We make dairy equipment and sell it through dealers, who also install and service it. Farms that cannot find milkers want a single-box milking robot: a stall for one cow, with gates, a feed place, a cabinet and a robot arm with four teat cups.

1. The cow walks in, is recognised, fed, milked and let out without a person. Her teats are cleaned first and sprayed afterwards. Each quarter is milked separately, its first milk is kept apart, and the cups are rinsed between cows.
2. The cups must reach teat ends 350 to 650 mm above the floor on the stall's centre line, over 900 mm of standing positions along the stall. They follow a moving cow at 0.4 m/s. The arm carries its tools and 2 kg of milk.
3. Each milking, up to 25 litres, is weighed.
4. The cow needs 750 mm of clear width.
5. A cow leans with 1 kN on a fence rail or pushes with 1 kN on the feed trough; neither may give way. The arm must survive a kick and a 1 kN tread.
6. After an emergency stop, or when air or power fails, the arm must not drop and the cow must be able to leave.
7. With gates shut and arm parked: at most 3.8 m long, 2.7 m wide and 2.65 m high. At most 900 kg, because dealers lift it with a farm loader.
8. The farm supplies 230 V at 16 A, air at 8 bar, vacuum at 43 kPa and water.
9. Manure, hosing down, and hot acid and chlorinated washes are daily conditions.
10. We plan 2,000 a year. Dealers must reach milk parts and electrics without dismantling the stall.
11. This is a premium product; reliability comes before purchase price.
12. We have sheet-metal, tube, machining and welding shops, and regular suppliers of castings, forgings, plastics, rubber, springs, finishing and electronics.

---

**Getting under the cow**

The low teat decides the layout. Cup, holder and tray together stand 280 mm high. With the mouths at 350 mm, only 70 mm remain between tray and floor, which leaves no room for a rail and carriage below. They would also lie in manure. So the arm hangs from above and reaches in under the side wall.

The second choice is how to cover 900 mm along the stall. An arm swinging about an upright pivot 1 m from the teats would turn asin(450/1000) = 27° each way, and the cups would need another axis to turn back. A carriage keeps them square to the cow. I give it 1,260 mm of travel, because the brushes work about 180 mm behind the cups: with 1,100 mm they would miss 150 of the 900 mm.

The carriage carries a 750 mm upper link, a 1,230 mm hanging link and a lower arm with the cups about 900 mm from its hinge. At the shoulder's lower limit the mouths come down to about 290 mm on the centre line. At 650 mm the lower arm's hood still passes about 100 mm under the carriage. Only 70 mm nearer the fence the lowest reach already rises to about 370 mm; whether that will do is still to be asked of the buyer.

**A wall that is also the machine bed**

A folded column at the rear and a framed cabinet at the front carry two beams, with the wall sheet between them. The top beam is 80 x 80 x 4 tube. I estimate 140 kg for carriage and arm. Over 2.28 m between its supports that gives 1,373 N x 2.28 m / 4 = 783 N m, or 27 MPa, and about 1.5 mm of sag.

Four sealed 6205 bearings roll on an angle laid as a ridge, which sheds dirt. Two counter-rollers under the beam stop the head lifting. Two more rollers, one on each side of a strip under the lower beam, stop the carriage swinging.

A toothed belt lies still along the wall, and the motor rides with the carriage. Two idlers wrap the belt half round a 22-tooth pulley. The rated 320 N accelerates 140 kg at 2.3 m/s², and the drive runs at 0.5 m/s. I limit the peak to 500 N, the belt's tension.

**Who carries the arm's weight**

About 80 kg hangs from an elbow 724 mm out when parked: 80 x 9.81 x 0.724 = 568 N m. The electric shoulder drive is rated at 500 N m, so alone it would be overloaded while standing still. A larger motor would cure that, but it would heat all day and leave everything to its brake.

Instead an air cylinder carries the weight: 80 mm bore at 5.1 bar gives 5,027 mm² x 0.51 MPa = 2.56 kN. It pushes on a floating pin, from which one bar goes to each link. I estimate that it leaves at most 165 N m for the shoulder and 155 N m for the elbow, which is rated at 450 N m. Both figures need testing. The elbow's actuator is pinned to the carriage, so the two axes are coupled and the controller must move them together.

Shoulder and elbow turn in pairs of 6205 bearings with centres 473 mm apart. A 500 N push along the stall at the cups, 1.65 m from the elbow's axis, loads each with 500 x 1,650 / 473 = 1.7 kN, well within their capacity.

**Kicks and treads**

A rigid arm would pass every kick up to the carriage. The lower arm therefore hinges at the bend, and two gas springs hold it up against polyurethane buffers. They give 2 x 2,500 N x 0.10 m = 500 N m, part of which carries the arm itself. Beyond that it sinks by up to 15° and comes back damped.

The two hoods over valves and sensors are moulded in glass-filled polyamide, 4.5 mm thick. I estimate 59 MPa in the arm's hood under a 1 kN tread.

**At the teats**

Two counter-rotating brushes swing in behind the cups to clean. Three equal gears drive them from one motor. A rod lock keeps the brush arm in place without air.

Each cup stands in a holder that tilts by 30°. It lifts off with the teat, by up to 240 mm, and a cord pulls it home. The cord runs round a sheave on the tilt pivot, so tilting does not slacken it. Shells and bases are moulded in PPSU for the hot wash; 8,000 of each a year pay for tools with slides. Small cups in the arm take the first 8 ml of each quarter.

**Letting her out**

Cylinders above the gates swing them. On its own the exit cylinder would have to hold a feeding cow, but it gives only 70 N m. A 1 kN push on the trough's middle makes 483 N m about the hinge. So a 20 mm bronze bolt stands before the gate's stile and takes 483 / 0.778 = 621 N, if friction balances the slope of its tapered nose. At its bush, 69 mm from the contact, that is 43 N m, or 54 MPa. A push on the trough's far end, 833 mm from the hinge, raises it to 94 MPa, or to about 115 MPa if the nose is slippery.

When air is vented, a spring draws the bolt back. I estimate that at most 245 N is needed with the cow still pushing at the trough's middle, and 245 x 833 / 483 = 423 N with her at its far end, where a spring of 280 N would fail. The friction is estimated, so I take half as much again: the rate is about 5.7 N/mm and the spring is squeezed by 111 mm, which gives 630 N. About 555 N is left when the stile slips off the nose, 13 mm later.

A cylinder of 63 mm bore holds the bolt shot. At 4 bar it gives 3,117 mm² x 0.4 MPa = 1,247 N. Against it stand the spring's 630 N and, if the nose is slippery, 833 / 0.617 x sin 15° = 349 N, together 979 N. Such a bolt could hurt a cow, so the controller shoots it only while the stall is empty. The entry gate has no bolt and gives way to a hard push.

**Cabinet, hoses and cables**

The glass jar holds about 33 litres and hangs on a load cell. The four milk hoses are clamped at the cabinet's cheek, so the arm's pull doesn't reach the scale. Pump, valves and electrics sit on one back plate behind two hinged doors. Jar, pump, actuators, cylinders, camera and teat laser are bought.

Cables cross to the carriage in a chain and go down inside the hanging link, with loops at the joints. Stop buttons on arm and cabinet cut the 48 V and the switched 24 V through a two-channel relay.

**How it is made and put together**

Most of the structure is stainless 304, laser-cut, folded and welded, with sawn or bent tube. Folds in 3 mm sheet have a 4 mm inside radius, and holes keep clear of them. The hinge seats are bored after welding. The arm's covers and the cabinet's doors are thermoformed ABS with draft, and the canopy is bent from ABS sheet; trough and hopper are rotation-moulded polyethylene.

Column and cabinet are stood up first and the wall is bolted between them. Then come carriage, belt, links, actuators, the bench-built lower arm and the arm's covers. Cabinet equipment, doors, fence, gates and canopy follow. For service the doors open by hand and the arm's covers unscrew.

**Check against the brief**

- Milking sequence and recognition: equipment provided for every step; to be tested with cows.
- Teat height and travel: height met, 290 to over 650 mm on the centre line, and about 1,090 mm of the travel lies clear of column and rinse housing. The brushes work about 180 mm behind the cups, so brushes and cups share 1,090 - 180 = 910 mm of it. Rounded figures don't prove 900 mm by so little; both must be worked out exactly. At the front end only about 160 mm remain between arm and cabinet, so the controller drives there only to clean. Whether hoses and cable chain bend well enough there is to be tested. A person standing there would be caught, because a body is deeper than 160 mm and the belt can push with 500 N. The design has no guard against that yet, and needs one before a robot goes to a farm.
- Following at 0.4 m/s with 2 kg of milk: 0.5 m/s by rating; to be tested.
- 25 litres weighed: met, with a 33-litre jar and a 100 kg cell.
- Clear width: met between wall and fence, about 800 mm against 750 mm. Beside her rump, where the shut entry gate slants in, about 760 mm leaves only 10 mm for welding and hinge play; add these up, or move the bend out, before release. With the gate's bend 150 mm nearer the fence only about 620 mm would remain. To reach the gate there, its cylinder has a rod lengthened by 88 mm.
- 1 kN on a rail: 1,000 x 1.38 / 8 = 173 N m, or 116 MPa, if the posts hold its ends stiff; a post pushed at mid-height sees 1,000 x 1.9 / 4 = 475 N m, or 112 MPa. The posts twist a little, and ends free to turn would mean 231 MPa, above the 210 MPa of 304, so the twist must be worked out, then tested.
- 1 kN on the trough: in the worst place the bolt sees 94 to 115 MPa, depending on friction; bolt and gate are to be tested. Past the hanger the gate's rails carry 1,071 x 0.672 = 720 N m: 97 MPa if all five share it, 483 MPa if the lowest takes it alone. Their shares must be calculated first.
- Kick and tread: to be tested. 1 kN at the cups puts 1,000 x 1.26 = 1,260 N m on the elbow, rated at 450 N m, so its actuator needs a stop or a slipping brake.
- Stop and failure: brakes and trapped balance air are to hold the arm, and both gates go free. Without that air the brakes must hold 568 N m, which isn't shown. The braked arm also bars her hind legs; a release to swing it aside isn't in the model yet and is needed. With a cow pushing at the trough's far end the bolt needs 423 N, and its spring pulls with 630 N; the friction is estimated, so release is to be tested.
- Size: met, about 3.40 x 2.50 x 2.38 m against 3.8 x 2.7 x 2.65 m.
- Mass: my sum of the pieces is about 750 kg, which is under 900 kg; to be weighed.
- Supply: the rated outputs add up to 2.8 kW, against 3.7 kW from 16 A. For three seconds the drive supply can give 3.0 kW, which with everything else running exceeds 16 A: with supplies of 90% efficiency and the pump's 3.5 A it is (3,000 + 240) / (0.9 x 230) + 3.5 = 19 A. A 16 A breaker carries that fifth more for far longer than three seconds; to be tested with the breaker. The air, vacuum and water it draws are still to be added up.
- Washing and manure: materials and seals chosen for it, but acid and chlorine attack the hoods' polyamide, which needs replacing or coating; to be tested.
- Service access: met for milk parts and electrics, through the cabinet doors and under the arm's hoods, which unscrew.
- 2,000 a year: the processes suit it; capacity is to be tested in a pilot run.
- Reliability: not shown; the lives of belt, bearings and cords are still to be calculated.
- Price: not costed.

design.py (build123d, millimetres) builds the pieces and their assembly, and ends with product, the parts list, where each made piece names the folder of its shop programs. Its other words: bodies: what moves as one, the first standing still; joins: how the copies of a body hold; joints: a tree, each at 0 in the pose drawn; stops: copies that meet at the end of a range; loops: pins that close a linkage; couples: gears, screws, belts and cables; springs: their two ends; cables: drawn only; order: each copy with the way it comes from, and how far; show: about six seconds of the product at work; stands: false if it is held, hung or bolted down; mounted: what a wall, door or bench holds; in_place: wound, tied or threaded where it sits; yearly: how many are made in a year; spec: the ratings, loads, sizes and flows of such a product; turn: leaves its place by turning; drives: what moves each axis; tools: tool points with their payload. Part 1 of 7:

FILE: design.py
"""Single-box milking robot: stall, gates, cabinet and a hanging three-axis arm with four teat cups.

x runs across the stall from the cow side of the wall, y forward from the rear of the column, z up.
"""

import math
from functools import cache

from build123d import *


# ------------------------------------------------------------------ sizes

BEND_R = {1.5: 2, 2: 2, 2.5: 3, 3: 4, 4: 5, 5: 8}  # inside radius for each gauge
PLATE, FOOT, PAD = 8, 6, 10  # lugs, foot plates, and plates that are tapped M10
WALL, HOOD_WALL = 3, 4.5  # formed covers; the two moulded hoods that a cow may tread on
SEAT_FIT = 0.02  # interference of a bearing seat
GLUE_LINE = 0.1

# Rear column
COLUMN_X, COLUMN_Y, COLUMN_TOP, COLUMN_SEAM = 185, 285, 1975, 1000
COLUMN_SECTION = ((95, COLUMN_Y), (0, COLUMN_Y), (0, 40), (72, 0), (COLUMN_X, 0))
BRACE, BRACE_R = 60, 180
BRACE_PATH = ((380, 33, FOOT), (380, 33, 490), (150, 33, 920))
RINSE_TILT, RINSE_ROOT, RINSE_FRONT = 30, (110, 475), 305
COVER_KINK, COVER_LIP = (COLUMN_X, 1000), (400, 672)

# Side wall
FRAME_TOP, BEAM, BEAM_X, BEAM_Y = 1900, 80, 30, (45, 3110)
WALL_X, WALL_T, WALL_Y, WALL_BOTTOM = 12, 1.5, (290, 3060), 783
PANEL_Z, PANEL_H = (860, 1280), 420
RIB_Z = (917, 1272, 1665)
RAIL_LEG, RAIL_T, RAIL_Y = 40, 5, (190, 2260)
STRIP_X, STRIP_BOTTOM = (84, 92), 758
BELT_X, BELT_T, BELT_Z, BELT_W, BELT_Y = 50, 4.5, 1500, 50, (365, 2225)  # BELT_X is its back; the teeth face the wall
BELT_PITCH, BELT_TOOTH = 10, 2.5  # T10
LEG_X, CANOPY_Y, CANOPY_Z, CANOPY_REACH, CANOPY_R, CANOPY_SKIRT = 34, (130, 3070), 2350, -735, 110, 2130
CAMERA_Y, STALK_ROOT, STALK_TIP = 640, (-26, 1925), (-298, 2250)

# Fence and gates
POST_D, POST_WALL, TUBE_D, TUBE_WALL = 42.4, 2.5, 33.7, 2
HEAVY_WALL = 4  # fence posts, trough hanger and the rail that the exit cylinder drives
POST_COPE, TUBE_COPE = 42.5, 33.75
FENCE_X, POST_Y, POST_R = -870, (1050, 2430), 100
RAIL_Z = [515 + 233.5 * k for k in range(6)]
HINGE_OFFSET, HINGE_Z = 70, (460, 1735)
ENTRY_BEARING, EXIT_BEARING = -83, 63  # where each hinge stands from its post, degrees
ENTRY_RAIL = ((0, 0), (-259, -695), (287, -1045))  # from the hinge
EXIT_RAIL = ((0, 0), (278, 408), (778, 518))
EXIT_RAIL_Z = (800, 990, 1220, 1450, 1690)
STILE_Z = (705, 1730)
GATE_R = 85
ENTRY_CRANK, EXIT_CRANK = 450, 170
ENTRY_ANCHOR, EXIT_ANCHOR = (-40, 245, 1815), (-50, 2610, 1945)
TROUGH_AT, TROUGH_SIZE, TROUGH_WALL = (-355, 2750, 325), (700, 380, 368), 4

# Cabinet
CABINET_Y, CABINET_X, CHEEK_X, FRAME_TUBE, FRAME_WALL = (2300, 3340), 905, 1245, 40, 2
POST_X = (34, 775)
SILL_Z, DOOR_LEAN, DOOR_DEPTH, DOOR_H, DOOR_SPLIT = (30, 170), 3, 62, 1718, 2740
BACK_X, BACK_T, BACK_Y, BACK_Z = 795, 8, (2395, 3245), (180, 1892)
JAR_AT, JAR_R, JAR_H, JAR_NECK, JAR_SHOULDER = (1015, 2575, 430), 185, 390, 36, 75
JAR_DISH, JAR_SEAT = 10, (40, 50)  # slope of its floor, and radii of the ring that it stands on
BOX_AT, BOX_SIZE = (2990, 1540), (460, 560, 160)
HOPPER_AT, CHUTE_MOUTH, CHUTE_SLOPE, CHUTE_D = (270, 2700, 1270), (9, 820), 40, 60.3

CARRIAGE_Y, TRAVEL = 690, (-100, 1160)
SHOULDER_AT = (146, 1860)
UPPER_LENGTH, UPPER_RISE = 750, 15
HANGING_LEAN = 17
KICK_AT, KICK_SET = (-40, -1230), 15  # the cups stand upright when the hanging link leans in by KICK_SET
ARM_SLOPE = 4

# Carriage
UPRIGHT_X, UPRIGHT_Y, UPRIGHT_Z = (96, 196), 215, (756, 1995)
HEAD_HALF, HEAD_GAP, ROLLER_Y, ROLLER_DOWN = 400, 58, (360, 295), 8.5
ROLLER_D, ROLLER_BORE, ROLLER_W = 52, 25, 15  # 6205
DRIVE_Z, PULLEY_X, PULLEY_D, PULLEY_TEETH, IDLER_D = 1533, 92, 68.2, 22, 60
COUNTER_Y, COUNTER_X = 150, 64  # rollers on a second guide strip under the top beam
FOOT_PIN, SIDE_Y, ELBOW_PIN = (235, 850), 115, (170, 1400)
EYE_W, FORK_GAP = 20, 21

# Upper and hanging link
LINK_Y, LINK_T, LINK_R, AXLE_HALF, AXLE_D = 277, 4, 58, 244, 60
LINK_PIN, LINK_BOX_X = (290, -80), 540
WEB_X, CHANNEL_X, CHANNEL_Z, CHANNEL_Y = -95, 45, (50, -1150), (218, 150)
TRUNNION, BAR_PIN = (-50, -510), (-125, -210)
SHORT_BAR, LONG_BAR, BAR_T = 200, 420, 10
BAR_SEAT = 18  # for a wrapped bush to ISO 3547, 16 x 18, which runs without grease
CHEEK_Y, KICK_LEVER, SPRING_TOP, SPRING_Y = 134, (100, 10), (22, -985), 74
SPRING_BAR_Z, STAY_Z, LINK_WAY = -935, (-215, -606), (95, -155)
COVER_RIM, COVER_CROWN, COVER_DIP, COVER_END, CAP_END = 17, 93, 18, 1080, 1235
POD_S, POD_H, STOP_AT, STOP_DISH = (405, 725), 100, (800, -42), (54, 6)

# Lower arm and head
RAIL_SIDE, RAIL_W, RAIL_H = 110, 30, 60
TRAY_X, TRAY_Y, TRAY_Z, TRAY_RIM, BRIDGE_Z = (-1000, -805), (-450, 230), -162, -92, 33
CUP_PLACES = ((-30, -395), (30, -395), (-62, -315), (62, -315))  # rear pair, front pair
CUP_PIVOT, CUP_LEVER, CUP_CHANNEL, CUP_SEAT = 18, 25, 110, 52
ARM_HOOD_X, ARM_HOOD_H, HEAD_HOOD_Z = (-785, -125), 102, (-20, 152)
SWING_AT, SWING_Z, SWING_CRANK, BRUSH_POST_X, BRUSH_Y, BRUSH_Z = (-565, 40), -72, 70, -100, -290, 140
GEAR_MODULE, GEAR_TEETH, GEAR_W, BRUSH_D, BRUSH_L = 2, 36, 12, 70, 140
GEAR_PITCH = GEAR_MODULE * GEAR_TEETH

# Node board and its cover
BOARD_SIZE, BOARD_HOLES, NODE_SIZE = (110, 70), (100, 60), (132, 92, 42)
GASKET = 1.6  # 2 thick, squeezed by a fifth

# ------------------------------------------------------------------ sketch helpers

X, Y, Z = Vector(1, 0, 0), Vector(0, 1, 0), Vector(0, 0, 1)
CUT, BOTH = Mode.SUBTRACT, (1, -1)


def at_x(x):
    """Sketch plane (y, z); extrudes toward +x."""
    return Plane.YZ.offset(x)


def at_y(y):
    """Sketch plane (x, z); extrudes toward -y."""
    return Plane.XZ.offset(-y)


def at_z(z):
    return Plane.XY.offset(z)


def polar(r, degrees):
    return Vector(r * math.cos(math.radians(degrees)), r * math.sin(math.radians(degrees)))


def heading(a, b):
    return math.degrees(math.atan2(b[1] - a[1], b[0] - a[0]))


def corners(points, radii, closed):
    """A wire of straights through the points, with an arc in each corner that has a radius."""
    edges, spots = [], []
    for k, (p, r) in enumerate(zip(points, radii)):
        if r:
            a, b = (points[k - 1] - p).normalized(), (points[(k + 1) % len(points)] - p).normalized()
            half = math.radians(a.get_angle(b)) / 2
            spots.append((p + a * (r / math.tan(half)), p + (a + b).normalized() * (r / math.sin(half) - r), p + b * (r / math.tan(half))))
        else:
            spots.append((p,))
    for k, spot in enumerate(spots):
        ahead = spots[(k + 1) % len(spots)][0]
        if len(spot) == 3:
            edges.append(Edge.make_three_point_arc(*spot))
        if (closed or k < len(spots) - 1) and (ahead - spot[-1]).length > 1e-4:
            edges.append(Edge.make_line(spot[-1], ahead))
    return Wire(edges)


def outline(*points, r=0):
    """A face from its corners: (x, y), rounded by r, or (x, y, radius)."""
    if sum(a[0] * b[1] - a[1] * b[0] for a, b in zip(points, points[1:] + points[:1])) < 0:
        points = points[::-1]
    return Face(corners([Vector(p[:2]) for p in points], [p[2] if len(p) > 2 else r for p in points], True))


def rect(x0, x1, y0, y1, r=0):
    return outline((x0, y0), (x1, y0), (x1, y1), (x0, y1), r=r)


def pad(w, h, r=0, x=0, y=0):
    return rect(x - w / 2, x + w / 2, y - h / 2, y + h / 2, r)


def disc(d, x=0, y=0):
    return Pos(x, y) * Face(Wire.make_circle(d / 2))


def ring(outside, inside):
    return Face(Wire.make_circle(outside / 2), [Wire.make_circle(inside / 2)])


def hexagon(across_flats):
    return outline(*[tuple(polar(across_flats / math.sqrt(3), 60 * k))[:2] for k in range(6)])


def box_section(w, h, wall, x=0, y=0):
    return Face(pad(w, h, 1.5 * wall, x, y).outer_wire(), [pad(w - 2 * wall, h - 2 * wall, 0.5 * wall, x, y).outer_wire()])


def folded(t, *points, r=None):
    """Section of a folded sheet. The points run along one face, and the sheet lies to their left."""
    r, p = r or BEND_R[t], [Vector(q) for q in points]
    ways = [(b - a).normalized() for a, b in zip(p, p[1:])]
    near, far = [], []
    for q, a, b in zip(p, ways[:1] + ways, ways + ways[-1:]):
        turn, back = a.cross(b).Z, q + Vector(-a.Y - b.Y, a.X + b.X) * (t / (1 + a.dot(b)))
        near.append((q.X, q.Y, (r + t * (turn > 0)) * (abs(turn) > 1e-6)))
        far.append((back.X, back.Y, (r + t * (turn < 0)) * (abs(turn) > 1e-6)))
    return outline(*near, *far[::-1])


def flange(a, b, t, height, up=Z):
    """Section of a square flange on the edge a to b of a sheet, which lies to the left seen from up. It extrudes from a to b."""
    way, reach = (Vector(b) - Vector(a)).normalized(), BEND_R[t] + t
    return Plane(a, x_dir=up.cross(way), z_dir=way) * folded(t, (-reach, height), (-reach, 0), (0, 0))


def turned(*points):
    """Half section (radius, z) to revolve about z."""
    return Plane.XZ * outline(*points)


def centre_line(points, r):
    return corners([Vector(p) for p in points], [0, *[r] * (len(points) - 2), 0], False)


def on_start(path, section):
    way = path.tangent_at(0)
    return Plane(path.position_at(0), z_dir=way, x_dir=Y if abs(way.Z) > 0.9 else Z) * section


def keyhole(x, y):
    return (disc(15, x, y) + pad(8, 26, 4, x, y - 11)).face()


def blended(planes, r, inset=0):
    """The body behind the planes (point, normal), every edge blended with r; inset gives the room inside a wall."""
    core = Solid.make_box(8000, 8000, 8000, Plane((-4000, -4000, -4000)))
    for point, normal in planes:
        core = core.split(Plane(Vector(point) - Vector(normal).normalized() * r, z_dir=normal), Keep.BOTTOM)
    return core.offset_3d([], r - inset, kind=Kind.ARC)


def tub(x0, x1, y0, y1, height, draft=0.08):
    """Planes of a drafted block that reaches from 80 below z = 0 up to height; its sides are given at z = 0."""
    return [((0, 0, height), Z), ((0, 0, -80), -Z), ((x0, 0, 0), (-1, 0, draft)), ((x1, 0, 0), (1, 0, draft)), ((0, y0, 0), (0, -1, draft)), ((0, y1, 0), (0, 1, draft))]


def aim(at, way):
    """A place whose z axis points along way: for a screw, out of its head."""
    way = Vector(way).normalized()
    return Location(Plane(at, z_dir=way, x_dir=Y if abs(way.Y) < 1e-6 else X if abs(way.X) < 1e-6 else Z))


def row(way, points):
    return [aim(p, way) for p in points]


def within(frames, places):
    """Each of the places in each of the frames."""
    frames, places = ([v] if isinstance(v, Location) else v for v in (frames, places))
    return [f * p for f in frames for p in places]


def circle_of(count, diameter, z=0, start=0):
    return [Pos(polar(diameter / 2, start + 360 / count * k) + Z * z) for k in range(count)]


def under(depth):
    """A nut's or a screw's place on the far side of the work."""
    return Pos(0, 0, -depth) * Rot(180, 0, 0)


def holes(places, d, depth=15):
    """Round holes along z of each place, depth to either side of it."""
    with Locations(*places):
        Hole(d / 2, depth)


def spot(frame, x, y, z):
    return (frame * Pos(x, y, z)).position


def toward(a, b, axis):
    """A frame at the pin a, with z along the pin and x toward the pin b."""
    return Location(Plane(a, x_dir=Vector(b) - Vector(a), z_dir=axis))


# ------------------------------------------------------------------ frames

CARRIAGE = Pos(0, CARRIAGE_Y, 0)
UPPER = CARRIAGE * Pos(SHOULDER_AT[0], 0, SHOULDER_AT[1]) * Rot(0, -UPPER_RISE, 0)
HANGING = UPPER * Pos(UPPER_LENGTH, 0, 0) * Rot(0, UPPER_RISE - HANGING_LEAN, 0)
HEAD = HANGING * Pos(KICK_AT[0], 0, KICK_AT[1]) * Rot(0, -KICK_SET, 0)
LOWER = HEAD * Rot(0, -ARM_SLOPE, 0)
RIDGE = Pos(BEAM_X, 0, FRAME_TOP + BEAM + (RAIL_LEG + RAIL_T) / math.sqrt(2)) * Rot(0, -45, 0)
ENTRY_LUG, EXIT_LUG = (Pos(FENCE_X, y, 0) * Rot(0, 0, a) for y, a in zip(POST_Y, (ENTRY_BEARING, EXIT_BEARING)))
ENTRY, EXIT = (Pos(spot(lug, HINGE_OFFSET, 0, 0)) for lug in (ENTRY_LUG, EXIT_LUG))
DOORS = Pos(CHEEK_X, 0, SILL_Z[1]) * Rot(0, -DOOR_LEAN, 0)
HALF_TURN, UPSIDE_DOWN = Rot(0, 0, 180), Rot(180, 0, 0)

# ------------------------------------------------------------------ standard parts


@cache
def make_screw(kind, d, length):
    """ISO 4762 cap, ISO 7380 button, ISO 4017 hexagon or pan-head tapping screw."""
    across_flats = {5: 8, 6: 10, 8: 13, 10: 16, 12: 18, 16: 24}
    with BuildPart() as screw:
        revolve(turned((0, 0), (d / 2, 0), (d / 2, (0.8 * d if kind == "tapping" else 0.6) - length), (0.1 * d if kind == "tapping" else d / 2 - 0.6, -length), (0, -length)))
        if kind == "hex":
            extrude(hexagon(across_flats[d]), 0.63 * d)
        elif kind == "cap":
            extrude(disc({3: 5.5, 4: 7, 5: 8.5}.get(d) or across_flats[d]), d)
            extrude(at_z(d) * hexagon(0.8 * d), -0.55 * d, mode=CUT)
        elif kind == "tapping":
            revolve(turned((0, 0), (0.95 * d, 0), (0.95 * d, 0.48 * d), (0.64 * d, 0.83 * d), (0, 0.83 * d)))
        else:
            r, h = 0.95 * d if d < 6 else 0.875 * d, 0.55 * d
            revolve(turned((0, 0), (r, 0), (r, 0.35 * h), (0.5 * r, h), (0, h)))
            extrude(at_z(h) * hexagon(0.62 * d), -0.6 * h, mode=CUT)
    return screw.part


@cache
def make_set_screw(d, length):
    with BuildPart() as screw:
        extrude(disc(d), -length)
        chamfer(screw.edges().group_by(Axis.Z)[0], 0.6)
        extrude(hexagon(d / 2), -0.7 * d, mode=CUT)
    return screw.part


@cache
def make_stud(d, length):
    with BuildPart() as stud:
        extrude(disc(d), -length)
        chamfer(stud.edges().filter_by(GeomType.CIRCLE), 0.6)
    return stud.part


@cache
def make_nut(d, locking=False, thin=False):
    across_flats, height = {5: (8, 4.7), 6: (10, 5.2), 8: (13, 6.8), 10: (16, 8.4), 12: (18, 10.8), 16: (24, 14.8)}[d]
    with BuildPart() as nut:
        extrude(hexagon(across_flats), d / 2 if thin else height)
        if locking:
            extrude(disc(0.94 * across_flats), height + 0.3 * d)
        Hole(d / 2)
    return nut.part


@cache
def make_ring(outside, inside, height):
    """Washers, bearing rings and other plain rings. Every bearing is the sealed 2RS type, drawn as two rings"""
    with BuildPart() as part:
        extrude(ring(outside, inside), height)
    return part.part


@cache
def make_dowel(d, length):
    with BuildPart() as pin:
        extrude(disc(d), length)
        chamfer(pin.edges().filter_by(GeomType.CIRCLE), 0.1 * d)
    return pin.part


@cache
def make_shoulder_screw(d, length):
    """ISO 7379; the shoulder stands on z = 0."""
    thread, thread_length, head, height = {6: (5, 9.5, 10, 4.5), 10: (8, 13, 16, 7), 12: (10, 16, 18, 9), 16: (12, 18, 24, 11), 20: (16, 22, 30, 14)}[d]
    with BuildPart() as screw:
        extrude(disc(thread), -thread_length)
        extrude(disc(d - 0.03), length)
        extrude(at_z(length) * disc(head), height)
        extrude(at_z(length + height) * hexagon(d / 2), -0.4 * d, mode=CUT)
    return screw.part


@cache
def make_gland(d):
    r, (across_flats, cap, height) = d / 2, {16: (19, 10.6, 25), 20: (24, 12.6, 28)}[d]
    with BuildPart() as gland:
        revolve(turned((0, -8), (r, -8), (r, 0), (r - 0.4, 0), (r - 0.4, 5.5), (cap, 5.5), (cap, height - 6), (r - 0.4, height), (0, height)))
        extrude(hexagon(across_flats), 3.5)
        Hole(0.31 * d)
    return gland.part


@cache
def make_clinch_nut():
    """The hardened kind that is made for stainless sheet."""
    with BuildPart() as nut:
        revolve(turned((2.5, -0.9), (3.2, -0.9), (3.2, 0), (4.35, 0), (4.35, 2), (2.5, 2)))
    return nut.part


@cache
def make_rivet_nut(d):
    """Knurled, with a flush head, M5 for a 7 hole; its bulge behind the wall is left off"""
    r, shank = d / 2, math.floor(1.5 * d) / 2
    with BuildPart() as nut:
        revolve(turned((r + 0.2, 0), (shank, 0), (shank, -12.4), (shank - 0.4, -13), (r, -13), (r, -5.5), (r + 0.2, -5.5)))
    return nut.part


# ------------------------------------------------------------------ rear column

BEAM_BOLT_X, BEAM_BOLT_Z = 73, (757, 885)
BEAM_BOLTS = [aim((BEAM_BOLT_X, y, z), way) for y, way in ((COLUMN_Y + FOOT, Y), (CABINET_Y[0] - FOOT, -Y)) for z in BEAM_BOLT_Z]
COLUMN_BOLTS = row(Z, [(LEG_X, y, FRAME_TOP + BEAM) for y in (88, 170)])
CABINET_BOLTS = row(Z, [(LEG_X, y, FRAME_TOP + BEAM) for y in (2450, 2950)])
RINSE = Pos(RINSE_ROOT[0], 0, RINSE_ROOT[1]) * Rot(0, -RINSE_TILT, 0)
RINSE_HEADS = within(RINSE, row(-Z, [(175 + x, CARRIAGE_Y + TRAVEL[0] + y, 0) for x, y in CUP_PLACES]))
SLANT = Pos(COVER_LIP[0], 0, COVER_LIP[1]) * Rot(0, 90 - heading(COVER_LIP, COVER_KINK), 0)
STRAP_Z = (1080, 1780)
COLUMN_COVER_SCREWS = row(X, [(COLUMN_X + 4, y, z) for y in (100, 255) for z in STRAP_Z]) + within(SLANT, row(X, [(4, y, 32) for y in (100, 255)]))


@cache
def make_column_foot():
    with BuildPart() as foot:
        extrude(outline((-8, 35), (70, -8), (525, -8), (525, 110), (300, 110), (150, 293), (-8, 293), r=6), FOOT)
        holes(row(Z, [(55, 225, 0), (130, 80, 0), (480, 80, 0)]), 14)  # M12 floor anchors
    return foot.part


@cache
def make_column_lower():
    """The column is folded in two lengths and butt-welded"""
    with BuildPart() as column:
        extrude(at_z(FOOT) * folded(3, *COLUMN_SECTION), COLUMN_SEAM - FOOT)
        for y, z in ((230, 160), (230, 63), (190, 63)):
            extrude(at_x(0) * keyhole(y, z), 3, mode=CUT)
        holes(row(X, [(0, 72, 785), (0, 72, 739), (0, 251, 580)]) + [aim((160, 0, 375), Y)], 9)
        holes(BEAM_BOLTS[:2], 9)
    return column.part


@cache
def make_column_upper():
    with BuildPart() as column:
        extrude(at_z(COLUMN_SEAM) * folded(3, *COLUMN_SECTION), COLUMN_TOP - COLUMN_SEAM)
        extrude(at_z(FRAME_TOP) * outline((-5, -5), (80, -5), (80, 20), (120, 300), (-5, 300)), BEAM, mode=CUT)
        for y, z in ((80, 1865), (250, 1676), (250, 1865)):
            extrude(at_x(0) * keyhole(y, z), 3, mode=CUT)
        holes(row(X, [(0, 72, 1496), (0, 72, 1445), (0, 117, 1720)]) + [aim((150, 0, 1886), Y)], 9)
    return column.part


@cache
def make_column_cap():
    with BuildPart() as cap:
        extrude(at_z(FRAME_TOP) * outline((3, 41.8, 5), (72.8, 3, 5), (COLUMN_X - 5, 3), (COLUMN_X - 5, 50), (92, COLUMN_Y - 3), (3, COLUMN_Y - 3, 5)), -PLATE)
        holes(COLUMN_BOLTS, 10, 100)
    return cap.part


@cache
def make_brace():
    path = centre_line(BRACE_PATH, BRACE_R)
    with BuildPart() as brace:
        sweep(on_start(path, box_section(BRACE, BRACE, 3)), path)
    return brace.part


@cache
def make_knee_plate():
    with BuildPart() as plate:
        extrude(at_y(3) * rect(COLUMN_X, 400, FOOT, 150), 3)
        for x, z in ((234, 108), (205, 130), (205, 60)):
            extrude(at_y(3) * (keyhole(x, z) if x > 210 else pad(6, 22, 3, x, z - 8)), 3, mode=CUT)
    return plate.part


@cache
def make_foot_gusset():
    with BuildPart() as gusset:
        extrude(at_y(40) * outline((410, FOOT), (520, FOOT), (490, 108, 20), (460, 124), (410, 124)), FOOT)
    return gusset.part


@cache
def make_rinse_side():
    with BuildPart() as side:
        extrude(at_y(3) * outline((COLUMN_X, 525), (325, 605), (COLUMN_X, 868)), 3)
        holes([aim((232, 0, 596), Y)], 22)
    return side.part


@cache
def make_rinse_tray():
    knee = (COVER_LIP[0], RINSE_ROOT[1] + (COVER_LIP[0] - RINSE_ROOT[0]) * math.tan(math.radians(RINSE_TILT)))
    top = spot(SLANT, 0, 0, 50)
    with BuildPart() as tray:
        extrude(at_y(RINSE_FRONT) * folded(2, RINSE_ROOT, knee, COVER_LIP, (top.X, top.Z)), RINSE_FRONT - BRACE - 3)
        holes(RINSE_HEADS, 12.5, 5)
        holes(COLUMN_COVER_SCREWS[4:], 7, 10)
    return tray.part


@cache
def make_rinse_cheek():
    knee = RINSE_ROOT[1] + (COVER_LIP[0] - RINSE_ROOT[0]) * math.tan(math.radians(RINSE_TILT))
    with BuildPart() as cheek:
        extrude(at_y(RINSE_FRONT + 2) * outline(RINSE_ROOT, (COVER_LIP[0], knee), COVER_LIP, COVER_KINK, (RINSE_ROOT[0], COVER_KINK[1]), r=3), 2)
    return cheek.part


@cache
def make_cover_strap():
    """Carries the column cover"""
    with BuildPart() as strap:
        extrude(at_z(-20) * folded(3, (COLUMN_X, 3), (COLUMN_X, COLUMN_Y - 3), (60, COLUMN_Y - 3)), 40)
        holes(within(Pos(0, 0, -STRAP_Z[0]), COLUMN_COVER_SCREWS[:4:2]), 7, 10)
    return strap.part


@cache
def make_column_cover():
    with BuildPart() as cover:
        extrude(at_y(RINSE_FRONT - 2) * folded(4, (COLUMN_X, 1870), COVER_KINK, COVER_LIP, r=30), RINSE_FRONT - BRACE - 7)
        extrude(Plane(SLANT * Location(Plane.YZ)) * pad(120, 28, 14, 185, 330), 6, both=True, mode=CUT)
        holes(COLUMN_COVER_SCREWS, 5.5, 6)
    return cover.part


@cache
def make_rinse_head():
    """A soft dish that seals on the mouth of a teat cup."""
    with BuildPart() as head:
        revolve(turned((6.25, 0), (20, 0), (29, 14), (29.5, 22), (26.5, 22), (26, 15), (18.5, 3), (6.25, 3)))
    return head.part


@cache
def make_rinse_jet():
    """Enters the liner; its collar clamps the rinse head, and the 8 stem of its tail takes a push-in union."""
    with BuildPart() as jet:
        revolve(turned((3, -30), (3.6, -30), (4, -29.4), (4, -15), (4.8, -15), (6, -13.8), (6, 3), (11, 3), (11, 7), (7, 8), (7, 23), (5, 26), (3, 26)))
    return jet.part


# ------------------------------------------------------------------ side wall

WALL_SKIN = WALL_X - WALL_T
FASCIA_L = (WALL_Y[1] - WALL_Y[0] - 1) / 3
FASCIAS = [Pos(0, WALL_Y[0] + (FASCIA_L + 0.5) * k, 0) for k in range(3)]
FASCIA_SLOTS, FASCIA_SLOT = 6, (128, 6, 3)  # a row of them under the top beam
WEAR_STRIP, WEAR_STRIP_AT = (600, 25, 2), (WALL_X + BEAM + GLUE_LINE, 860, 805)
CHUTE_GAP = (HOPPER_AT[1] - 32, HOPPER_AT[1] + 32)
LOWER_FASCIA_L = (CHUTE_GAP[0] - WALL_Y[0] - 0.5) / 2
RIB_START = COLUMN_Y + FOOT
RIB_L, RIB_H, RIB_HOLES = (CABINET_Y[0] - FOOT - RIB_START) / 2, 26, (18, 44)
RIBS = [Pos(WALL_X, RIB_START + RIB_L * k, z) for z in RIB_Z for k in range(2)]
RIB_BRACKETS = [Pos(WALL_X + RIB_H + WALL_T, y, z) * turn for y, turn in ((COLUMN_Y, Pos()), (CABINET_Y[0], UPSIDE_DOWN)) for z in RIB_Z]
RIB_END_SCREWS = row(X, [(3, FOOT + y, 0) for y in RIB_HOLES])
PANELS = [Pos(WALL_SKIN - WALL_T, 0, z) for z in PANEL_Z]
PANEL_STUDS = row(X, [(0, y, z) for y in (340, 1675, 3010) for z in (130, 310)])
ARCH_FLANGES = [Pos(BEAM_X - BEAM / 2 - PAD, y, FRAME_TOP) for y in (*POST_Y, CAMERA_Y)]
FLANGE_BOLTS = row(-X, [(-FOOT, 42 * s, 45) for s in BOTH])
FLANGE_WAY, POST_WAY, CAMERA_WAY = aim((0, 0, 12.5), X), 365, aim((0, 0, 0), X)  # where cables leave top beam, arch and stalk, each in a rubber sleeve
LEG_BOLTS = row(X, [(BEAM_X + BEAM / 2, y, FRAME_TOP + 40) for y in CANOPY_Y])
BELT_ENDS = [Pos(0, BELT_Y[0], BELT_Z), Pos(0, BELT_Y[1], BELT_Z) * UPSIDE_DOWN]
SHOE_X, SHOE_T, SHOE_L = BELT_X - BELT_T + BELT_TOOTH + 0.2, 25, 75  # the shoe's lands press on the belt between its teeth
SHOE_GROOVES, GROOVE_W, GROOVE_L, GROOVE_DEPTH = range(BELT_PITCH, SHOE_L, BELT_PITCH), 5, BELT_W + 6, BELT_TOOTH + 0.3
BELT_LUG_L, BELT_LUG_H, BELT_LUG_T = 52, 72, 4
CLAMP_SCREWS = row(X, [(BELT_X + PLATE, y, 34 * s) for y in (15, SHOE_L - 15) for s in BOTH])
TENSION_BOLT = aim((SHOE_X - SHOE_T / 2, -50, 0), -Y)
BELT_LUGS = [Pos(TENSION_BOLT.position.X, y, BELT_Z) * turn for y, turn in ((COLUMN_Y, Pos()), (CABINET_Y[0] + 2, UPSIDE_DOWN))]  # on the column and on the cabinet's post
TENSION_NUTS = [aim((0, BELT_LUG_L - BELT_LUG_T, 0), -Y), aim((0, BELT_LUG_L, 0), Y)]
BEAM_WAYS = [aim((BEAM_X + s * BEAM / 2, y, z), X * s) for s, y, z in ((1, 2395, 1945), (-1, 331, 1940), (-1, 2520, 1945))]  # cables and air lines
BUFFER_L = 40
BUFFERS = [aim((125, CARRIAGE_Y + end + s * (UPRIGHT_Y + BUFFER_L), 822), Y * -s) for end, s in zip(TRAVEL, (-1, 1))]
CANOPY_PATH = [(LEG_X, CANOPY_Y[0], FRAME_TOP), (LEG_X, CANOPY_Y[0], CANOPY_Z), (CANOPY_REACH, CANOPY_Y[0], CANOPY_Z),
               (CANOPY_REACH, CANOPY_Y[1], CANOPY_Z), (LEG_X, CANOPY_Y[1], CANOPY_Z), (LEG_X, CANOPY_Y[1], FRAME_TOP)]
CANOPY_TOP, CANOPY_BACK = CANOPY_Z + TUBE_D / 2, LEG_X + TUBE_D / 2
CANOPY_SCREWS = (row(Z, [(CANOPY_REACH, 400 + 600 * k, CANOPY_TOP + WALL) for k in range(5)] + [(x, y, CANOPY_TOP + WALL) for x in (-560, -340) for y in CANOPY_Y])
                 + row(X, [(CANOPY_BACK + WALL, y, CANOPY_SKIRT + 18) for y in CANOPY_Y]))
CANOPY_SLOT, CANOPY_FIXED = (5.5, 11, 2.75), 2  # the sheet grows along the stall in slots, from one round hole; they lie over the rim
STALK = Pos(STALK_ROOT[0], CAMERA_Y, STALK_ROOT[1]) * Rot(0, -heading(STALK_ROOT, STALK_TIP), 0)
CAMERA = Pos(STALK_TIP[0] - 4, CAMERA_Y, STALK_TIP[1])
CAMERA_SCREWS = row(X, [(4, 36 * s, 0) for s in BOTH])


@cache
def make_top_beam():
    with BuildPart() as beam:
        extrude(at_y(BEAM_Y[1]) * box_section(BEAM, BEAM, 4, BEAM_X, FRAME_TOP + BEAM / 2), BEAM_Y[1] - BEAM_Y[0])
        holes(COLUMN_BOLTS + CABINET_BOLTS, 16.25, 90)
        holes(row(Z, [(LEG_X, y, FRAME_TOP + BEAM) for y in CANOPY_Y]), 34, 90)
        holes(LEG_BOLTS, 12.2, 90)
        holes(within(ARCH_FLANGES, FLANGE_BOLTS), 11, 25)
        holes(within(ARCH_FLANGES, FLANGE_WAY), 12, 25)
        holes(BEAM_WAYS, 46)
    return beam.part


@cache
def make_lifting_eye():
    """Closes the end of the top beam."""
    with BuildPart() as eye:
        extrude(at_y(0) * outline((-40, 0), (40, 0), (40, 142, 27), (-16, 142, 27), (-16, BEAM), (-40, BEAM)), PLATE)
        holes([aim((12, 0, 114), Y)], 30)
    return eye.part


@cache
def make_ridge_rail():
    with BuildPart() as rail:
        extrude(at_y(RAIL_Y[1]) * outline((0, 0), (RAIL_LEG, 0), (RAIL_LEG, RAIL_T), (RAIL_T, RAIL_T), (RAIL_T, RAIL_LEG), (0, RAIL_LEG)), RAIL_Y[1] - RAIL_Y[0])
    return rail.part


@cache
def make_wall_sheet():
    with BuildPart() as wall:
        extrude(at_x(WALL_SKIN) * rect(*WALL_Y, WALL_BOTTOM, FRAME_TOP), WALL_T)
        extrude(at_x(WALL_SKIN) * rect(*CHUTE_GAP, WALL_BOTTOM - 20, PANEL_Z[0] + 5, 10), WALL_T, mode=CUT)
        holes(within(PANELS, PANEL_STUDS), 6)
    return wall.part


@cache
def make_lower_beam():
    with BuildPart() as beam:
        extrude(at_y(CABINET_Y[0] - FOOT) * box_section(BEAM, BEAM, 3, WALL_X + BEAM / 2, WALL_BOTTOM + BEAM / 2), CABINET_Y[0] - COLUMN_Y - 2 * FOOT)
    return beam.part


@cache
def make_beam_end():
    with BuildPart() as plate:
        extrude(at_y(0) * rect(WALL_X + 1, WALL_X + BEAM + 1, 740, 902, 4), FOOT)
        holes(row(Y, [(BEAM_BOLT_X, 0, z) for z in BEAM_BOLT_Z]), 9)
    return plate.part


@cache
def make_nut_plate():
    """Takes the lower beam's bolts inside column and cabinet"""
    with BuildPart() as plate:
        extrude(at_y(0) * rect(BEAM_BOLT_X - 16, BEAM_BOLT_X + 16, 740, 902, 4), PLATE)
        holes(row(Y, [(BEAM_BOLT_X, 0, z) for z in BEAM_BOLT_Z]), 8)
    return plate.part


@cache
def make_guide_strip():
    with BuildPart() as strip:
        extrude(at_y(2160) * rect(*STRIP_X, STRIP_BOTTOM, WALL_BOTTOM), 1710)
    return strip.part


@cache
def make_wear_strip():
    with BuildPart() as strip:
        extrude(at_x(0) * pad(*WEAR_STRIP[:2]), WEAR_STRIP[2])
    return strip.part


@cache
def make_rib():
    """Two lengths are butt-welded, and reach from the column to the cabinet"""
    with BuildPart() as rib:
        extrude(at_y(RIB_L) * folded(WALL_T, (0, 52), (0, 36), (RIB_H, 14), (RIB_H, -14), (0, -36), (0, -52)), RIB_L)
        holes(row(X, [(RIB_H, end, 0) for y in RIB_HOLES for end in (y, RIB_L - y)]), 7, 5)
    return rib.part


@cache
def make_rib_bracket():
    """Leads a leaning cow's weight from a rib into column or cabinet."""
    with BuildPart() as bracket:
        extrude(at_z(-13) * folded(3, (0, 62), (0, 0), (32, 0)), 26)
        holes(RIB_END_SCREWS, 5.5)
    return bracket.part


@cache
def make_upper_fascia():
    """In three lengths"""
    with BuildPart() as fascia:
        extrude(at_y(FASCIA_L) * folded(WALL_T, (WALL_SKIN, FRAME_TOP - 3), (-9, FRAME_TOP - 3), (-9, 1755), (9, 1701)), FASCIA_L)
        for k in range(FASCIA_SLOTS):
            extrude(at_x(-9) * pad(*FASCIA_SLOT, (k + 0.5) * FASCIA_L / FASCIA_SLOTS, FRAME_TOP - 14), 3, both=True, mode=CUT)
    return fascia.part


@cache
def make_lower_fascia(length):
    """In three lengths, with a gap for the chute"""
    with BuildPart() as fascia:
        extrude(at_y(length) * folded(WALL_T, (WALL_SKIN, PANEL_Z[0] - 1), (-4, PANEL_Z[0] - 1), (-4, 840), (9, WALL_BOTTOM)), length)
    return fascia.part


@cache
def make_red_panel():
    with BuildPart() as panel:
        extrude(at_x(0) * rect(*WALL_Y, 1, PANEL_H - 1, 2), WALL_T)
        holes(PANEL_STUDS, 5)
    return panel.part


@cache
def make_belt_lug():
    """A stirrup whose legs stand on the frame."""
    half = BELT_LUG_H / 2
    with BuildPart() as lug:
        extrude(at_x(-15) * folded(BELT_LUG_T, (0, -half), (BELT_LUG_L, -half), (BELT_LUG_L, half), (0, half)), 30)
        holes(TENSION_NUTS[:1], 13)
    return lug.part


@cache
def make_belt_web():
    """Backs the column's flange behind each leg of the belt lug"""
    inside = COLUMN_Y - 3
    with BuildPart() as web:
        extrude(outline((3, inside - 5), (8, inside), (80, inside), (80, inside - 10), (13, inside - 110), (3, inside - 110)), BELT_LUG_T)
    return web.part


@cache
def make_belt_shoe():
    """Seven grooves at the T10 pitch take the belt's teeth"""
    with BuildPart() as shoe:
        extrude(at_y(SHOE_L) * rect(SHOE_X - SHOE_T, SHOE_X, -45, 45), SHOE_L)
        for y in SHOE_GROOVES:
            extrude(at_x(SHOE_X) * pad(GROOVE_W, GROOVE_L, GROOVE_W / 2, y, 0), -GROOVE_DEPTH, mode=CUT)
        holes(CLAMP_SCREWS, 8, 40)
        holes([TENSION_BOLT], 12, 80)
    return shoe.part


@cache
def make_belt_clamp():
    with BuildPart() as clamp:
        extrude(at_x(BELT_X) * rect(0, SHOE_L, -47, 47, 5), PLATE)
        holes(CLAMP_SCREWS, 9)
    return clamp.part


@cache
def make_belt():
    """Tensioned to 500 N. One belt is drawn as this run, which stays on the wall, and the loop that travels along it with the carriage"""
    tips, root = BELT_X - BELT_T, BELT_X - BELT_T + BELT_TOOTH
    teeth = [(x, y + step) for y in range(BELT_Y[0] + BELT_PITCH, BELT_Y[1], BELT_PITCH) for x, step in ((root, -2.65), (tips, -1.75), (tips, 1.75), (root, 2.65))]
    with BuildPart() as belt:
        extrude(at_z(BELT_Z - BELT_W / 2) * outline((BELT_X, BELT_Y[0]), (root, BELT_Y[0]), *teeth, (root, BELT_Y[1]), (BELT_X, BELT_Y[1])), BELT_W)
    return belt.part


@cache
def make_buffer_lug():
    with BuildPart() as lug:
        extrude(outline((-33, -35), (27, -27, 14), (27, 27, 14), (-33, 35)), -PAD)
        Hole(5)
    return lug.part


@cache
def make_buffer():
    with BuildPart() as buffer:
        revolve(turned((0, -14), (5, -14), (5, 0), (25, 0), (25, BUFFER_L, 4), (0, BUFFER_L)))
    return buffer.part


@cache
def make_canopy_rim():
    path = centre_line(CANOPY_PATH, CANOPY_R)
    with BuildPart() as rim:
        sweep(on_start(path, ring(TUBE_D, TUBE_D - 2 * TUBE_WALL)), path)
        holes(LEG_BOLTS, 12.2, 70)
        holes(CANOPY_SCREWS, 7, 10)
    return rim.part


@cache
def make_canopy():
    """Three raised beads run along it."""
    lap, rise = 11, 9
    top = [(x, CANOPY_TOP + z) for x0 in (-520, -290) for x, z in ((x0, 0), (x0 + 22, rise), (x0 + 72, rise), (x0 + 94, 0))]
    back = [(CANOPY_BACK + x, z) for x, z in ((0, 2232), (rise, 2212), (rise, 2190), (0, 2170))]
    radii = [0] + [8] * 8 + [CANOPY_R + TUBE_D / 2] + [8] * 4 + [0]
    line = corners([Vector(p) for p in [(CANOPY_REACH - lap, CANOPY_TOP), *top, (CANOPY_BACK, CANOPY_TOP), *back, (CANOPY_BACK, CANOPY_SKIRT)]], radii, False)
    with BuildPart() as canopy:
        extrude(at_y(CANOPY_Y[1] + lap) * Face(line.offset_2d(WALL, side=Side.LEFT)), CANOPY_Y[1] - CANOPY_Y[0] + 2 * lap, dir=-Y)
        extrude(at_z(CANOPY_SKIRT - 10) * outline((200, CANOPY_Y[0] - lap), (CANOPY_REACH - lap, CANOPY_Y[0] - lap, CANOPY_R + lap), (CANOPY_REACH - lap, CANOPY_Y[1] + lap, CANOPY_R + lap), (200, CANOPY_Y[1] + lap)), 400, mode=Mode.INTERSECT)
        holes([CANOPY_SCREWS[CANOPY_FIXED]], 6, 6)
        for screw in CANOPY_SCREWS[:CANOPY_FIXED] + CANOPY_SCREWS[CANOPY_FIXED + 1:]:
            extrude(screw * Rot(0, 0, 90) * pad(*CANOPY_SLOT), 6, both=True, mode=CUT)
    return canopy.part


@cache
def make_arch_flange():
    with BuildPart() as plate:
        extrude(at_x(0) * rect(-60, 60, -30, 72, 8), -FOOT)
        holes(FLANGE_BOLTS, 11)
        holes([FLANGE_WAY], 13)
    return plate.part


@cache
def make_arch_pad():
    """Takes a flange's bolts on the top beam"""
    with BuildPart() as plate:
        extrude(at_x(0) * rect(-60, 60, 0, 72, 8), PAD)
        holes(FLANGE_BOLTS, 10, 25)
        holes([FLANGE_WAY], 12)
    return plate.part


@cache
def make_camera_stalk():
    length, slant = math.dist(STALK_ROOT, STALK_TIP), heading(STALK_ROOT, STALK_TIP)
    upright = -polar(1, -slant)
    with BuildPart() as stalk:
        extrude(at_x(-40) * box_section(35, 35, 2), length + 80)
        split(bisect_by=Plane((0, 0, 0), z_dir=(upright.X, 0, upright.Y)))
        split(bisect_by=Plane((length, 0, 0), z_dir=(upright.X, 0, upright.Y)), keep=Keep.BOTTOM)
    return stalk.part


@cache
def make_camera_plate():
    with BuildPart() as plate:
        extrude(at_x(0) * pad(96, 72, 8), 4)
        holes(CAMERA_SCREWS, 6.6)
        holes([CAMERA_WAY], 12)
    return plate.part


@cache
def make_camera():
    with BuildPart() as camera:
        extrude(at_y(55) * outline((0, -38), (0, 62), (-70, 70), (-152, 35), (-158, -52), (-60, -48), r=8), 110)
        chamfer(camera.edges().filter_by(Plane.XZ), 6)
        holes(CAMERA_SCREWS, 6, 18)
    return camera.part


# ------------------------------------------------------------------ fence and gates

FENCE_POSTS = [Pos(FENCE_X, y, 0) for y in POST_Y]
POST_PATH = ((0, 0, FOOT), (0, 0, FRAME_TOP), (BEAM_X - BEAM / 2 - PAD - FOOT - FENCE_X, 0, FRAME_TOP))
FENCE_RAILS = [Pos(FENCE_X, POST_Y[0], z) for z in RAIL_Z]
SIGN = Pos(FENCE_X - TUBE_D / 2, 1750, RAIL_Z[4])
SIGN_SCREWS = within(SIGN, row(-X, [(-3, 170 * s, 0) for s in BOTH]))
SENSOR_SCREWS = row(Z, [(x, 0, FRAME_TOP + POST_D / 2) for x in (190, 330)])
SENSOR_WAY = aim((POST_WAY, 0, FRAME_TOP - POST_D / 2), -Z)
BUSH_SEAT, BUSH_BORE, BUSH_L, BUSH_FLANGE = 38.5, 20.25, 22, 3
BUSH_R, END_PLAY, KICK_PLAY, GATE_PLAY = BUSH_SEAT / 2 + 0.04, 0.3, 0.5, 4  # a gate stands on its lower lug; the gap under the upper one takes up what welding leaves
HINGE_ENDS = [aim((0, 0, HINGE_Z[0]), -Z), aim((0, 0, HINGE_Z[1]), Z)]
GATE_LUGS = [lug * Pos(0, 0, z) for lug in (ENTRY_LUG, EXIT_LUG) for z in (HINGE_Z[0] - BUSH_FLANGE - END_PLAY - PLATE, HINGE_Z[1] + BUSH_FLANGE + GATE_PLAY)]
GATE_PINS = within([lug * Pos(HINGE_OFFSET, 0, 0) for lug in (ENTRY_LUG, EXIT_LUG)], [end * Pos(0, 0, BUSH_FLANGE + play + PLATE) for end, play in zip(HINGE_ENDS, (END_PLAY, GATE_PLAY))])
SMALL_PIN_SCREWS = circle_of(2, 33, 5)
ENTRY_PATH = [(*p, 0) for p in ENTRY_RAIL]
ENTRY_LOOP = [(*p, RAIL_Z[5]) for p in ENTRY_RAIL] + [(*p, RAIL_Z[0]) for p in ENTRY_RAIL[::-1]]
EXIT_PATH = [(*p, 0) for p in EXIT_RAIL]
EXIT_LEGS = [Pos(a) * Rot(0, 0, heading(a, b)) for a, b in zip(EXIT_RAIL, EXIT_RAIL[1:])]
BLIND_SCREWS = [leg * aim((x, TUBE_D / 2 + WALL, 0), Y) for leg, x in zip(EXIT_LEGS, (250, 330))]
HANGER_TOP = spot(EXIT_LEGS[0], 145, 8 - (TUBE_D + POST_D) / 2, 0)
HANGER_PATH = ((HANGER_TOP.X, HANGER_TOP.Y, 1712), (HANGER_TOP.X, HANGER_TOP.Y, 255), (775, -205, 195))
SHELF = EXIT * Pos(HANGER_TOP) * Rot(0, 0, heading(HANGER_PATH[1], HANGER_PATH[2]))
SHELF_RUN, SHELF_T, SHELF_RIBS = math.dist(HANGER_PATH[1][:2], HANGER_PATH[2][:2]), 3, (200, 480)
SHELF_FALL = (HANGER_PATH[1][2] - HANGER_PATH[2][2]) / SHELF_RUN
TROUGH = Pos(TROUGH_AT)
BOWL_Z, BOWL_PLATE, TROUGH_POST_D = 130, (360, 70, 4), 16
TROUGH_SCREWS = row(-Z, [(x, 0, -SHELF_T) for x in (-125, 0, 125)])
TROUGH_DRAFT = 0.06
TROUGH_FACE = Pos(-10, -TROUGH_SIZE[1] / 2, TROUGH_SIZE[2]) * Rot(90 + math.degrees(math.atan(TROUGH_DRAFT)), 0, 0)
READER_SCREWS = row(Z, [(x + 40 - 0.28 * (y + 118), y, 2 + 12) for x in (-75, 75) for y in (-73, -163)])
PLATE_SCREW = Pos(270, -150, 2)
GATE_EYE, GATE_POST_D = 16, 30
EXIT_STROKE, EXIT_EXTENSION = 230, 228  # ISO 15552, 50 bore: 170 + stroke from the rear pivot to the rod's shoulder, and 64 to the eye, so its pins are 692 to 922 apart
EXIT_BARREL, EXIT_ROD = 153 + EXIT_STROKE, 150 + EXIT_STROKE + EXIT_EXTENSION
ENTRY_POST = ENTRY * Rot(0, 0, heading(*ENTRY_RAIL[:2])) * Pos(ENTRY_CRANK, 0, RAIL_Z[5] + (TUBE_D - POST_D) / 2 + HEAVY_WALL)  # its sleeve lies on the rail
EXIT_POST = EXIT * EXIT_LEGS[0] * Pos(EXIT_CRANK, 0, EXIT_RAIL_Z[4])
GATE_PINS_AT = [(Vector(anchor), Vector(post.position.X, post.position.Y, anchor[2])) for anchor, post in ((ENTRY_ANCHOR, ENTRY_POST), (EXIT_ANCHOR, EXIT_POST))]
GATE_CYLINDERS = [toward(a, b, Z) for a, b in GATE_PINS_AT]
GATE_RODS = [toward(b, a, Z) for a, b in GATE_PINS_AT]
GATE_SHOULDERS = [Pos(p - Z * GATE_EYE / 2) for pair in GATE_PINS_AT for p in pair]
GATE_POST_H = [GATE_SHOULDERS[k].position.Z - post.position.Z for k, post in ((1, ENTRY_POST), (3, EXIT_POST))]
SLEEVE_HALF = 80  # of the tube that doubles the entry gate's top rail under its post
BOLT_D, BOLT_STROKE, BOLT_TIP_X, BOLT_NOSE, BOLT_TAPER = 20, 80, -68, 24, 15

GUIDE_L, GUIDE_BORE, GUIDE_THREAD, GUIDE_NOSE, SLIDE_L = 350, POST_D - 2 * HEAVY_WALL, 36, 25, 30
BOLT_SPRING = {"wire": 4.5, "outer": 31.5, "active_coils": 32, "free_length": 291, "fitted_length": 180}  # 630 N with the bolt shot, 175 N withdrawn
STILE_AT, BOLT_Z = spot(EXIT, *EXIT_RAIL[2], 0), STILE_Z[0] + 40
BOLT_Y = STILE_AT.Y + BOLT_D / 2 + (POST_D / 2 + 1) / math.cos(math.radians(BOLT_TAPER)) - (BOLT_TIP_X + BOLT_NOSE - STILE_AT.X) * math.tan(math.radians(BOLT_TAPER))  # its taper stands 1 off the stile
BOLT = aim((POST_X[0] - FRAME_TUBE / 2 + GUIDE_L, BOLT_Y, BOLT_Z), -X)  # the face of its cylinder
BOLT_TAIL = GUIDE_L - 2 * SLIDE_L - BOLT_SPRING["fitted_length"]
BOLT_L, BOLT_WASHER, BOLT_BARREL = BOLT.position.X - BOLT_TAIL - BOLT_TIP_X, 2.5, (68, BOLT_STROKE + 85)
# The tag reader's lead runs in the front arch, crosses over the hinge into the trough's hanger, and goes on between the trough's two skins
LEAD_Z, TROUGH_R = (1780, 575), 45
HINGE_WAY = aim(polar(POST_D / 2, EXIT_BEARING) + Z * LEAD_Z[0], polar(1, EXIT_BEARING))
TROUGH_CORNER = Vector(*[TROUGH_R + TROUGH_DRAFT * (TROUGH_AT[2] + TROUGH_SIZE[2] - LEAD_Z[1]) - side / 2 for side in TROUGH_SIZE[:2]], LEAD_Z[1] - TROUGH_AT[2])
LEAD_WAY = (spot(EXIT, HANGER_TOP.X, HANGER_TOP.Y, LEAD_Z[1]) - spot(TROUGH, *TROUGH_CORNER)).normalized()
HANGER_WAY, TROUGH_WAY = aim(HANGER_TOP + Z * LEAD_Z[1] - LEAD_WAY * POST_D / 2, -LEAD_WAY), aim(TROUGH_CORNER + LEAD_WAY * TROUGH_R, LEAD_WAY)
READER_WAY = Pos(40, -118, 2)


def tube_along(points, r, d=TUBE_D, wall=TUBE_WALL):
    """Section and path of a bent tube, to sweep."""
    path = centre_line(points, r)
    return on_start(path, ring(d, d - 2 * wall)), path


@cache
def make_post_foot():
    with BuildPart() as foot:
        extrude(outline((40, -45), (40, 45), (-180, 95), (-180, -95), r=25), FOOT)
        holes(row(Z, [(-150, 55, 0), (-150, -55, 0), (-150, 0, 0), (-80, 38, 0), (-80, -38, 0)]), 14)  # M12 floor anchors
        Hole(5)
    return foot.part


@cache
def make_fence_post():
    with BuildPart() as post:
        sweep(*tube_along(POST_PATH, POST_R, POST_D, HEAVY_WALL))
        holes(SENSOR_SCREWS, 6.6, 50)
        holes([SENSOR_WAY, HINGE_WAY], 12, 8)  # a lead leaves by one of them, and the other vents the welded tube
    return post.part


@cache
def make_fence_rail(sign=False):
    length = POST_Y[1] - POST_Y[0]
    with BuildPart() as rail:
        extrude(at_y(length - 10) * ring(TUBE_D, TUBE_D - 2 * TUBE_WALL), length - 20)
        holes(row(Z, [(0, 0, 0), (0, length, 0)]), POST_COPE, 30)
        if sign:
            holes(within(FENCE_RAILS[4].inverse(), SIGN_SCREWS), 7, 10)
    return rail.part


@cache
def make_sign():
    with BuildPart() as sign:
        with BuildSketch(at_x(-3)):
            Ellipse(230, 138)
        extrude(amount=3)
        holes(within(SIGN.inverse(), SIGN_SCREWS), 5.5)
    return sign.part


@cache
def make_cow_sensor():
    with BuildPart() as sensor:
        extrude(at_z(FRAME_TOP - POST_D / 2) * rect(120, 395, -45, 45, 8), -72)
        chamfer(sensor.edges().group_by(Axis.Z)[0], 5)
        holes(SENSOR_SCREWS, 6, 60)
    return sensor.part


@cache
def make_hinge_lug():
    with BuildPart() as lug:
        extrude(outline((6, -26), (HINGE_OFFSET + 26, -26, 26), (HINGE_OFFSET + 26, 26, 26), (6, 26)), PLATE)
        Hole(POST_COPE / 2)
        holes([Pos(HINGE_OFFSET, 0, 0)], 20)
        holes(within(Pos(HINGE_OFFSET, 0, 0) * Rot(0, 0, 90), SMALL_PIN_SCREWS), 5)
    return lug.part


@cache
def make_small_pin():
    """Flanged pin of the gates, the kick hinge and the trunnions; the flange stands on z = 0."""
    with BuildPart() as pin:
        revolve(turned((0, -32), (9, -32), (9.98, -31), (9.98, 0), (22, 0), (22, 4.5), (21.5, 5), (0, 5)))
        holes(SMALL_PIN_SCREWS, 5.5)
    return pin.part


@cache
def make_bush():
    """Its knurled shank is pressed into the seat of a 42.4 tube, whose end is at z = 0; the flange lies captive between tube and lug."""
    r = BUSH_BORE / 2
    with BuildPart() as bush:
        revolve(turned((r, -BUSH_L), (BUSH_R - 1, -BUSH_L), (BUSH_R, 2 - BUSH_L), (BUSH_R, 0), (21, 0), (21, BUSH_FLANGE), (r + 0.5, BUSH_FLANGE), (r, BUSH_FLANGE - 0.5)))
    return bush.part


@cache
def make_post_tube(length, seats=True):
    """Hinge tube of a gate, kick tube, swing hub or stile. The seats of the bushes are bored after welding."""
    with BuildPart() as tube:
        extrude(ring(POST_D, POST_D - 2 * POST_WALL), length)
        if seats:
            holes([Pos(), Pos(0, 0, length)], BUSH_SEAT, BUSH_L + 1)
    return tube.part


@cache
def make_entry_loop():
    with BuildPart() as loop:
        sweep(*tube_along(ENTRY_LOOP, GATE_R))
        holes([Pos(0, 0, z) for z in RAIL_Z[::5]], POST_COPE, 30)
    return loop.part


@cache
def make_entry_rail():
    with BuildPart() as rail:
        sweep(*tube_along(ENTRY_PATH, GATE_R))
        holes([Pos(ENTRY_PATH[0])], POST_COPE, 30)
        holes([Pos(ENTRY_PATH[2])], TUBE_COPE, 30)
    return rail.part


@cache
def make_exit_rail(blind=True):
    with BuildPart() as rail:
        sweep(*tube_along(EXIT_PATH, GATE_R, wall=TUBE_WALL if blind else HEAVY_WALL))
        holes([Pos(EXIT_PATH[0])], POST_COPE, 30)
        holes([Pos(EXIT_PATH[2])], POST_COPE, 30)
        holes([Pos(HANGER_TOP)], POST_COPE, 30)  # saddle for the trough's hanger
        if blind:
            holes(BLIND_SCREWS, 7, 10)
    return rail.part


@cache
def make_trough_hanger():
    with BuildPart() as hanger:
        sweep(*tube_along(HANGER_PATH, GATE_R, POST_D, HEAVY_WALL))
        holes([HANGER_WAY], 12, 8)
    return hanger.part
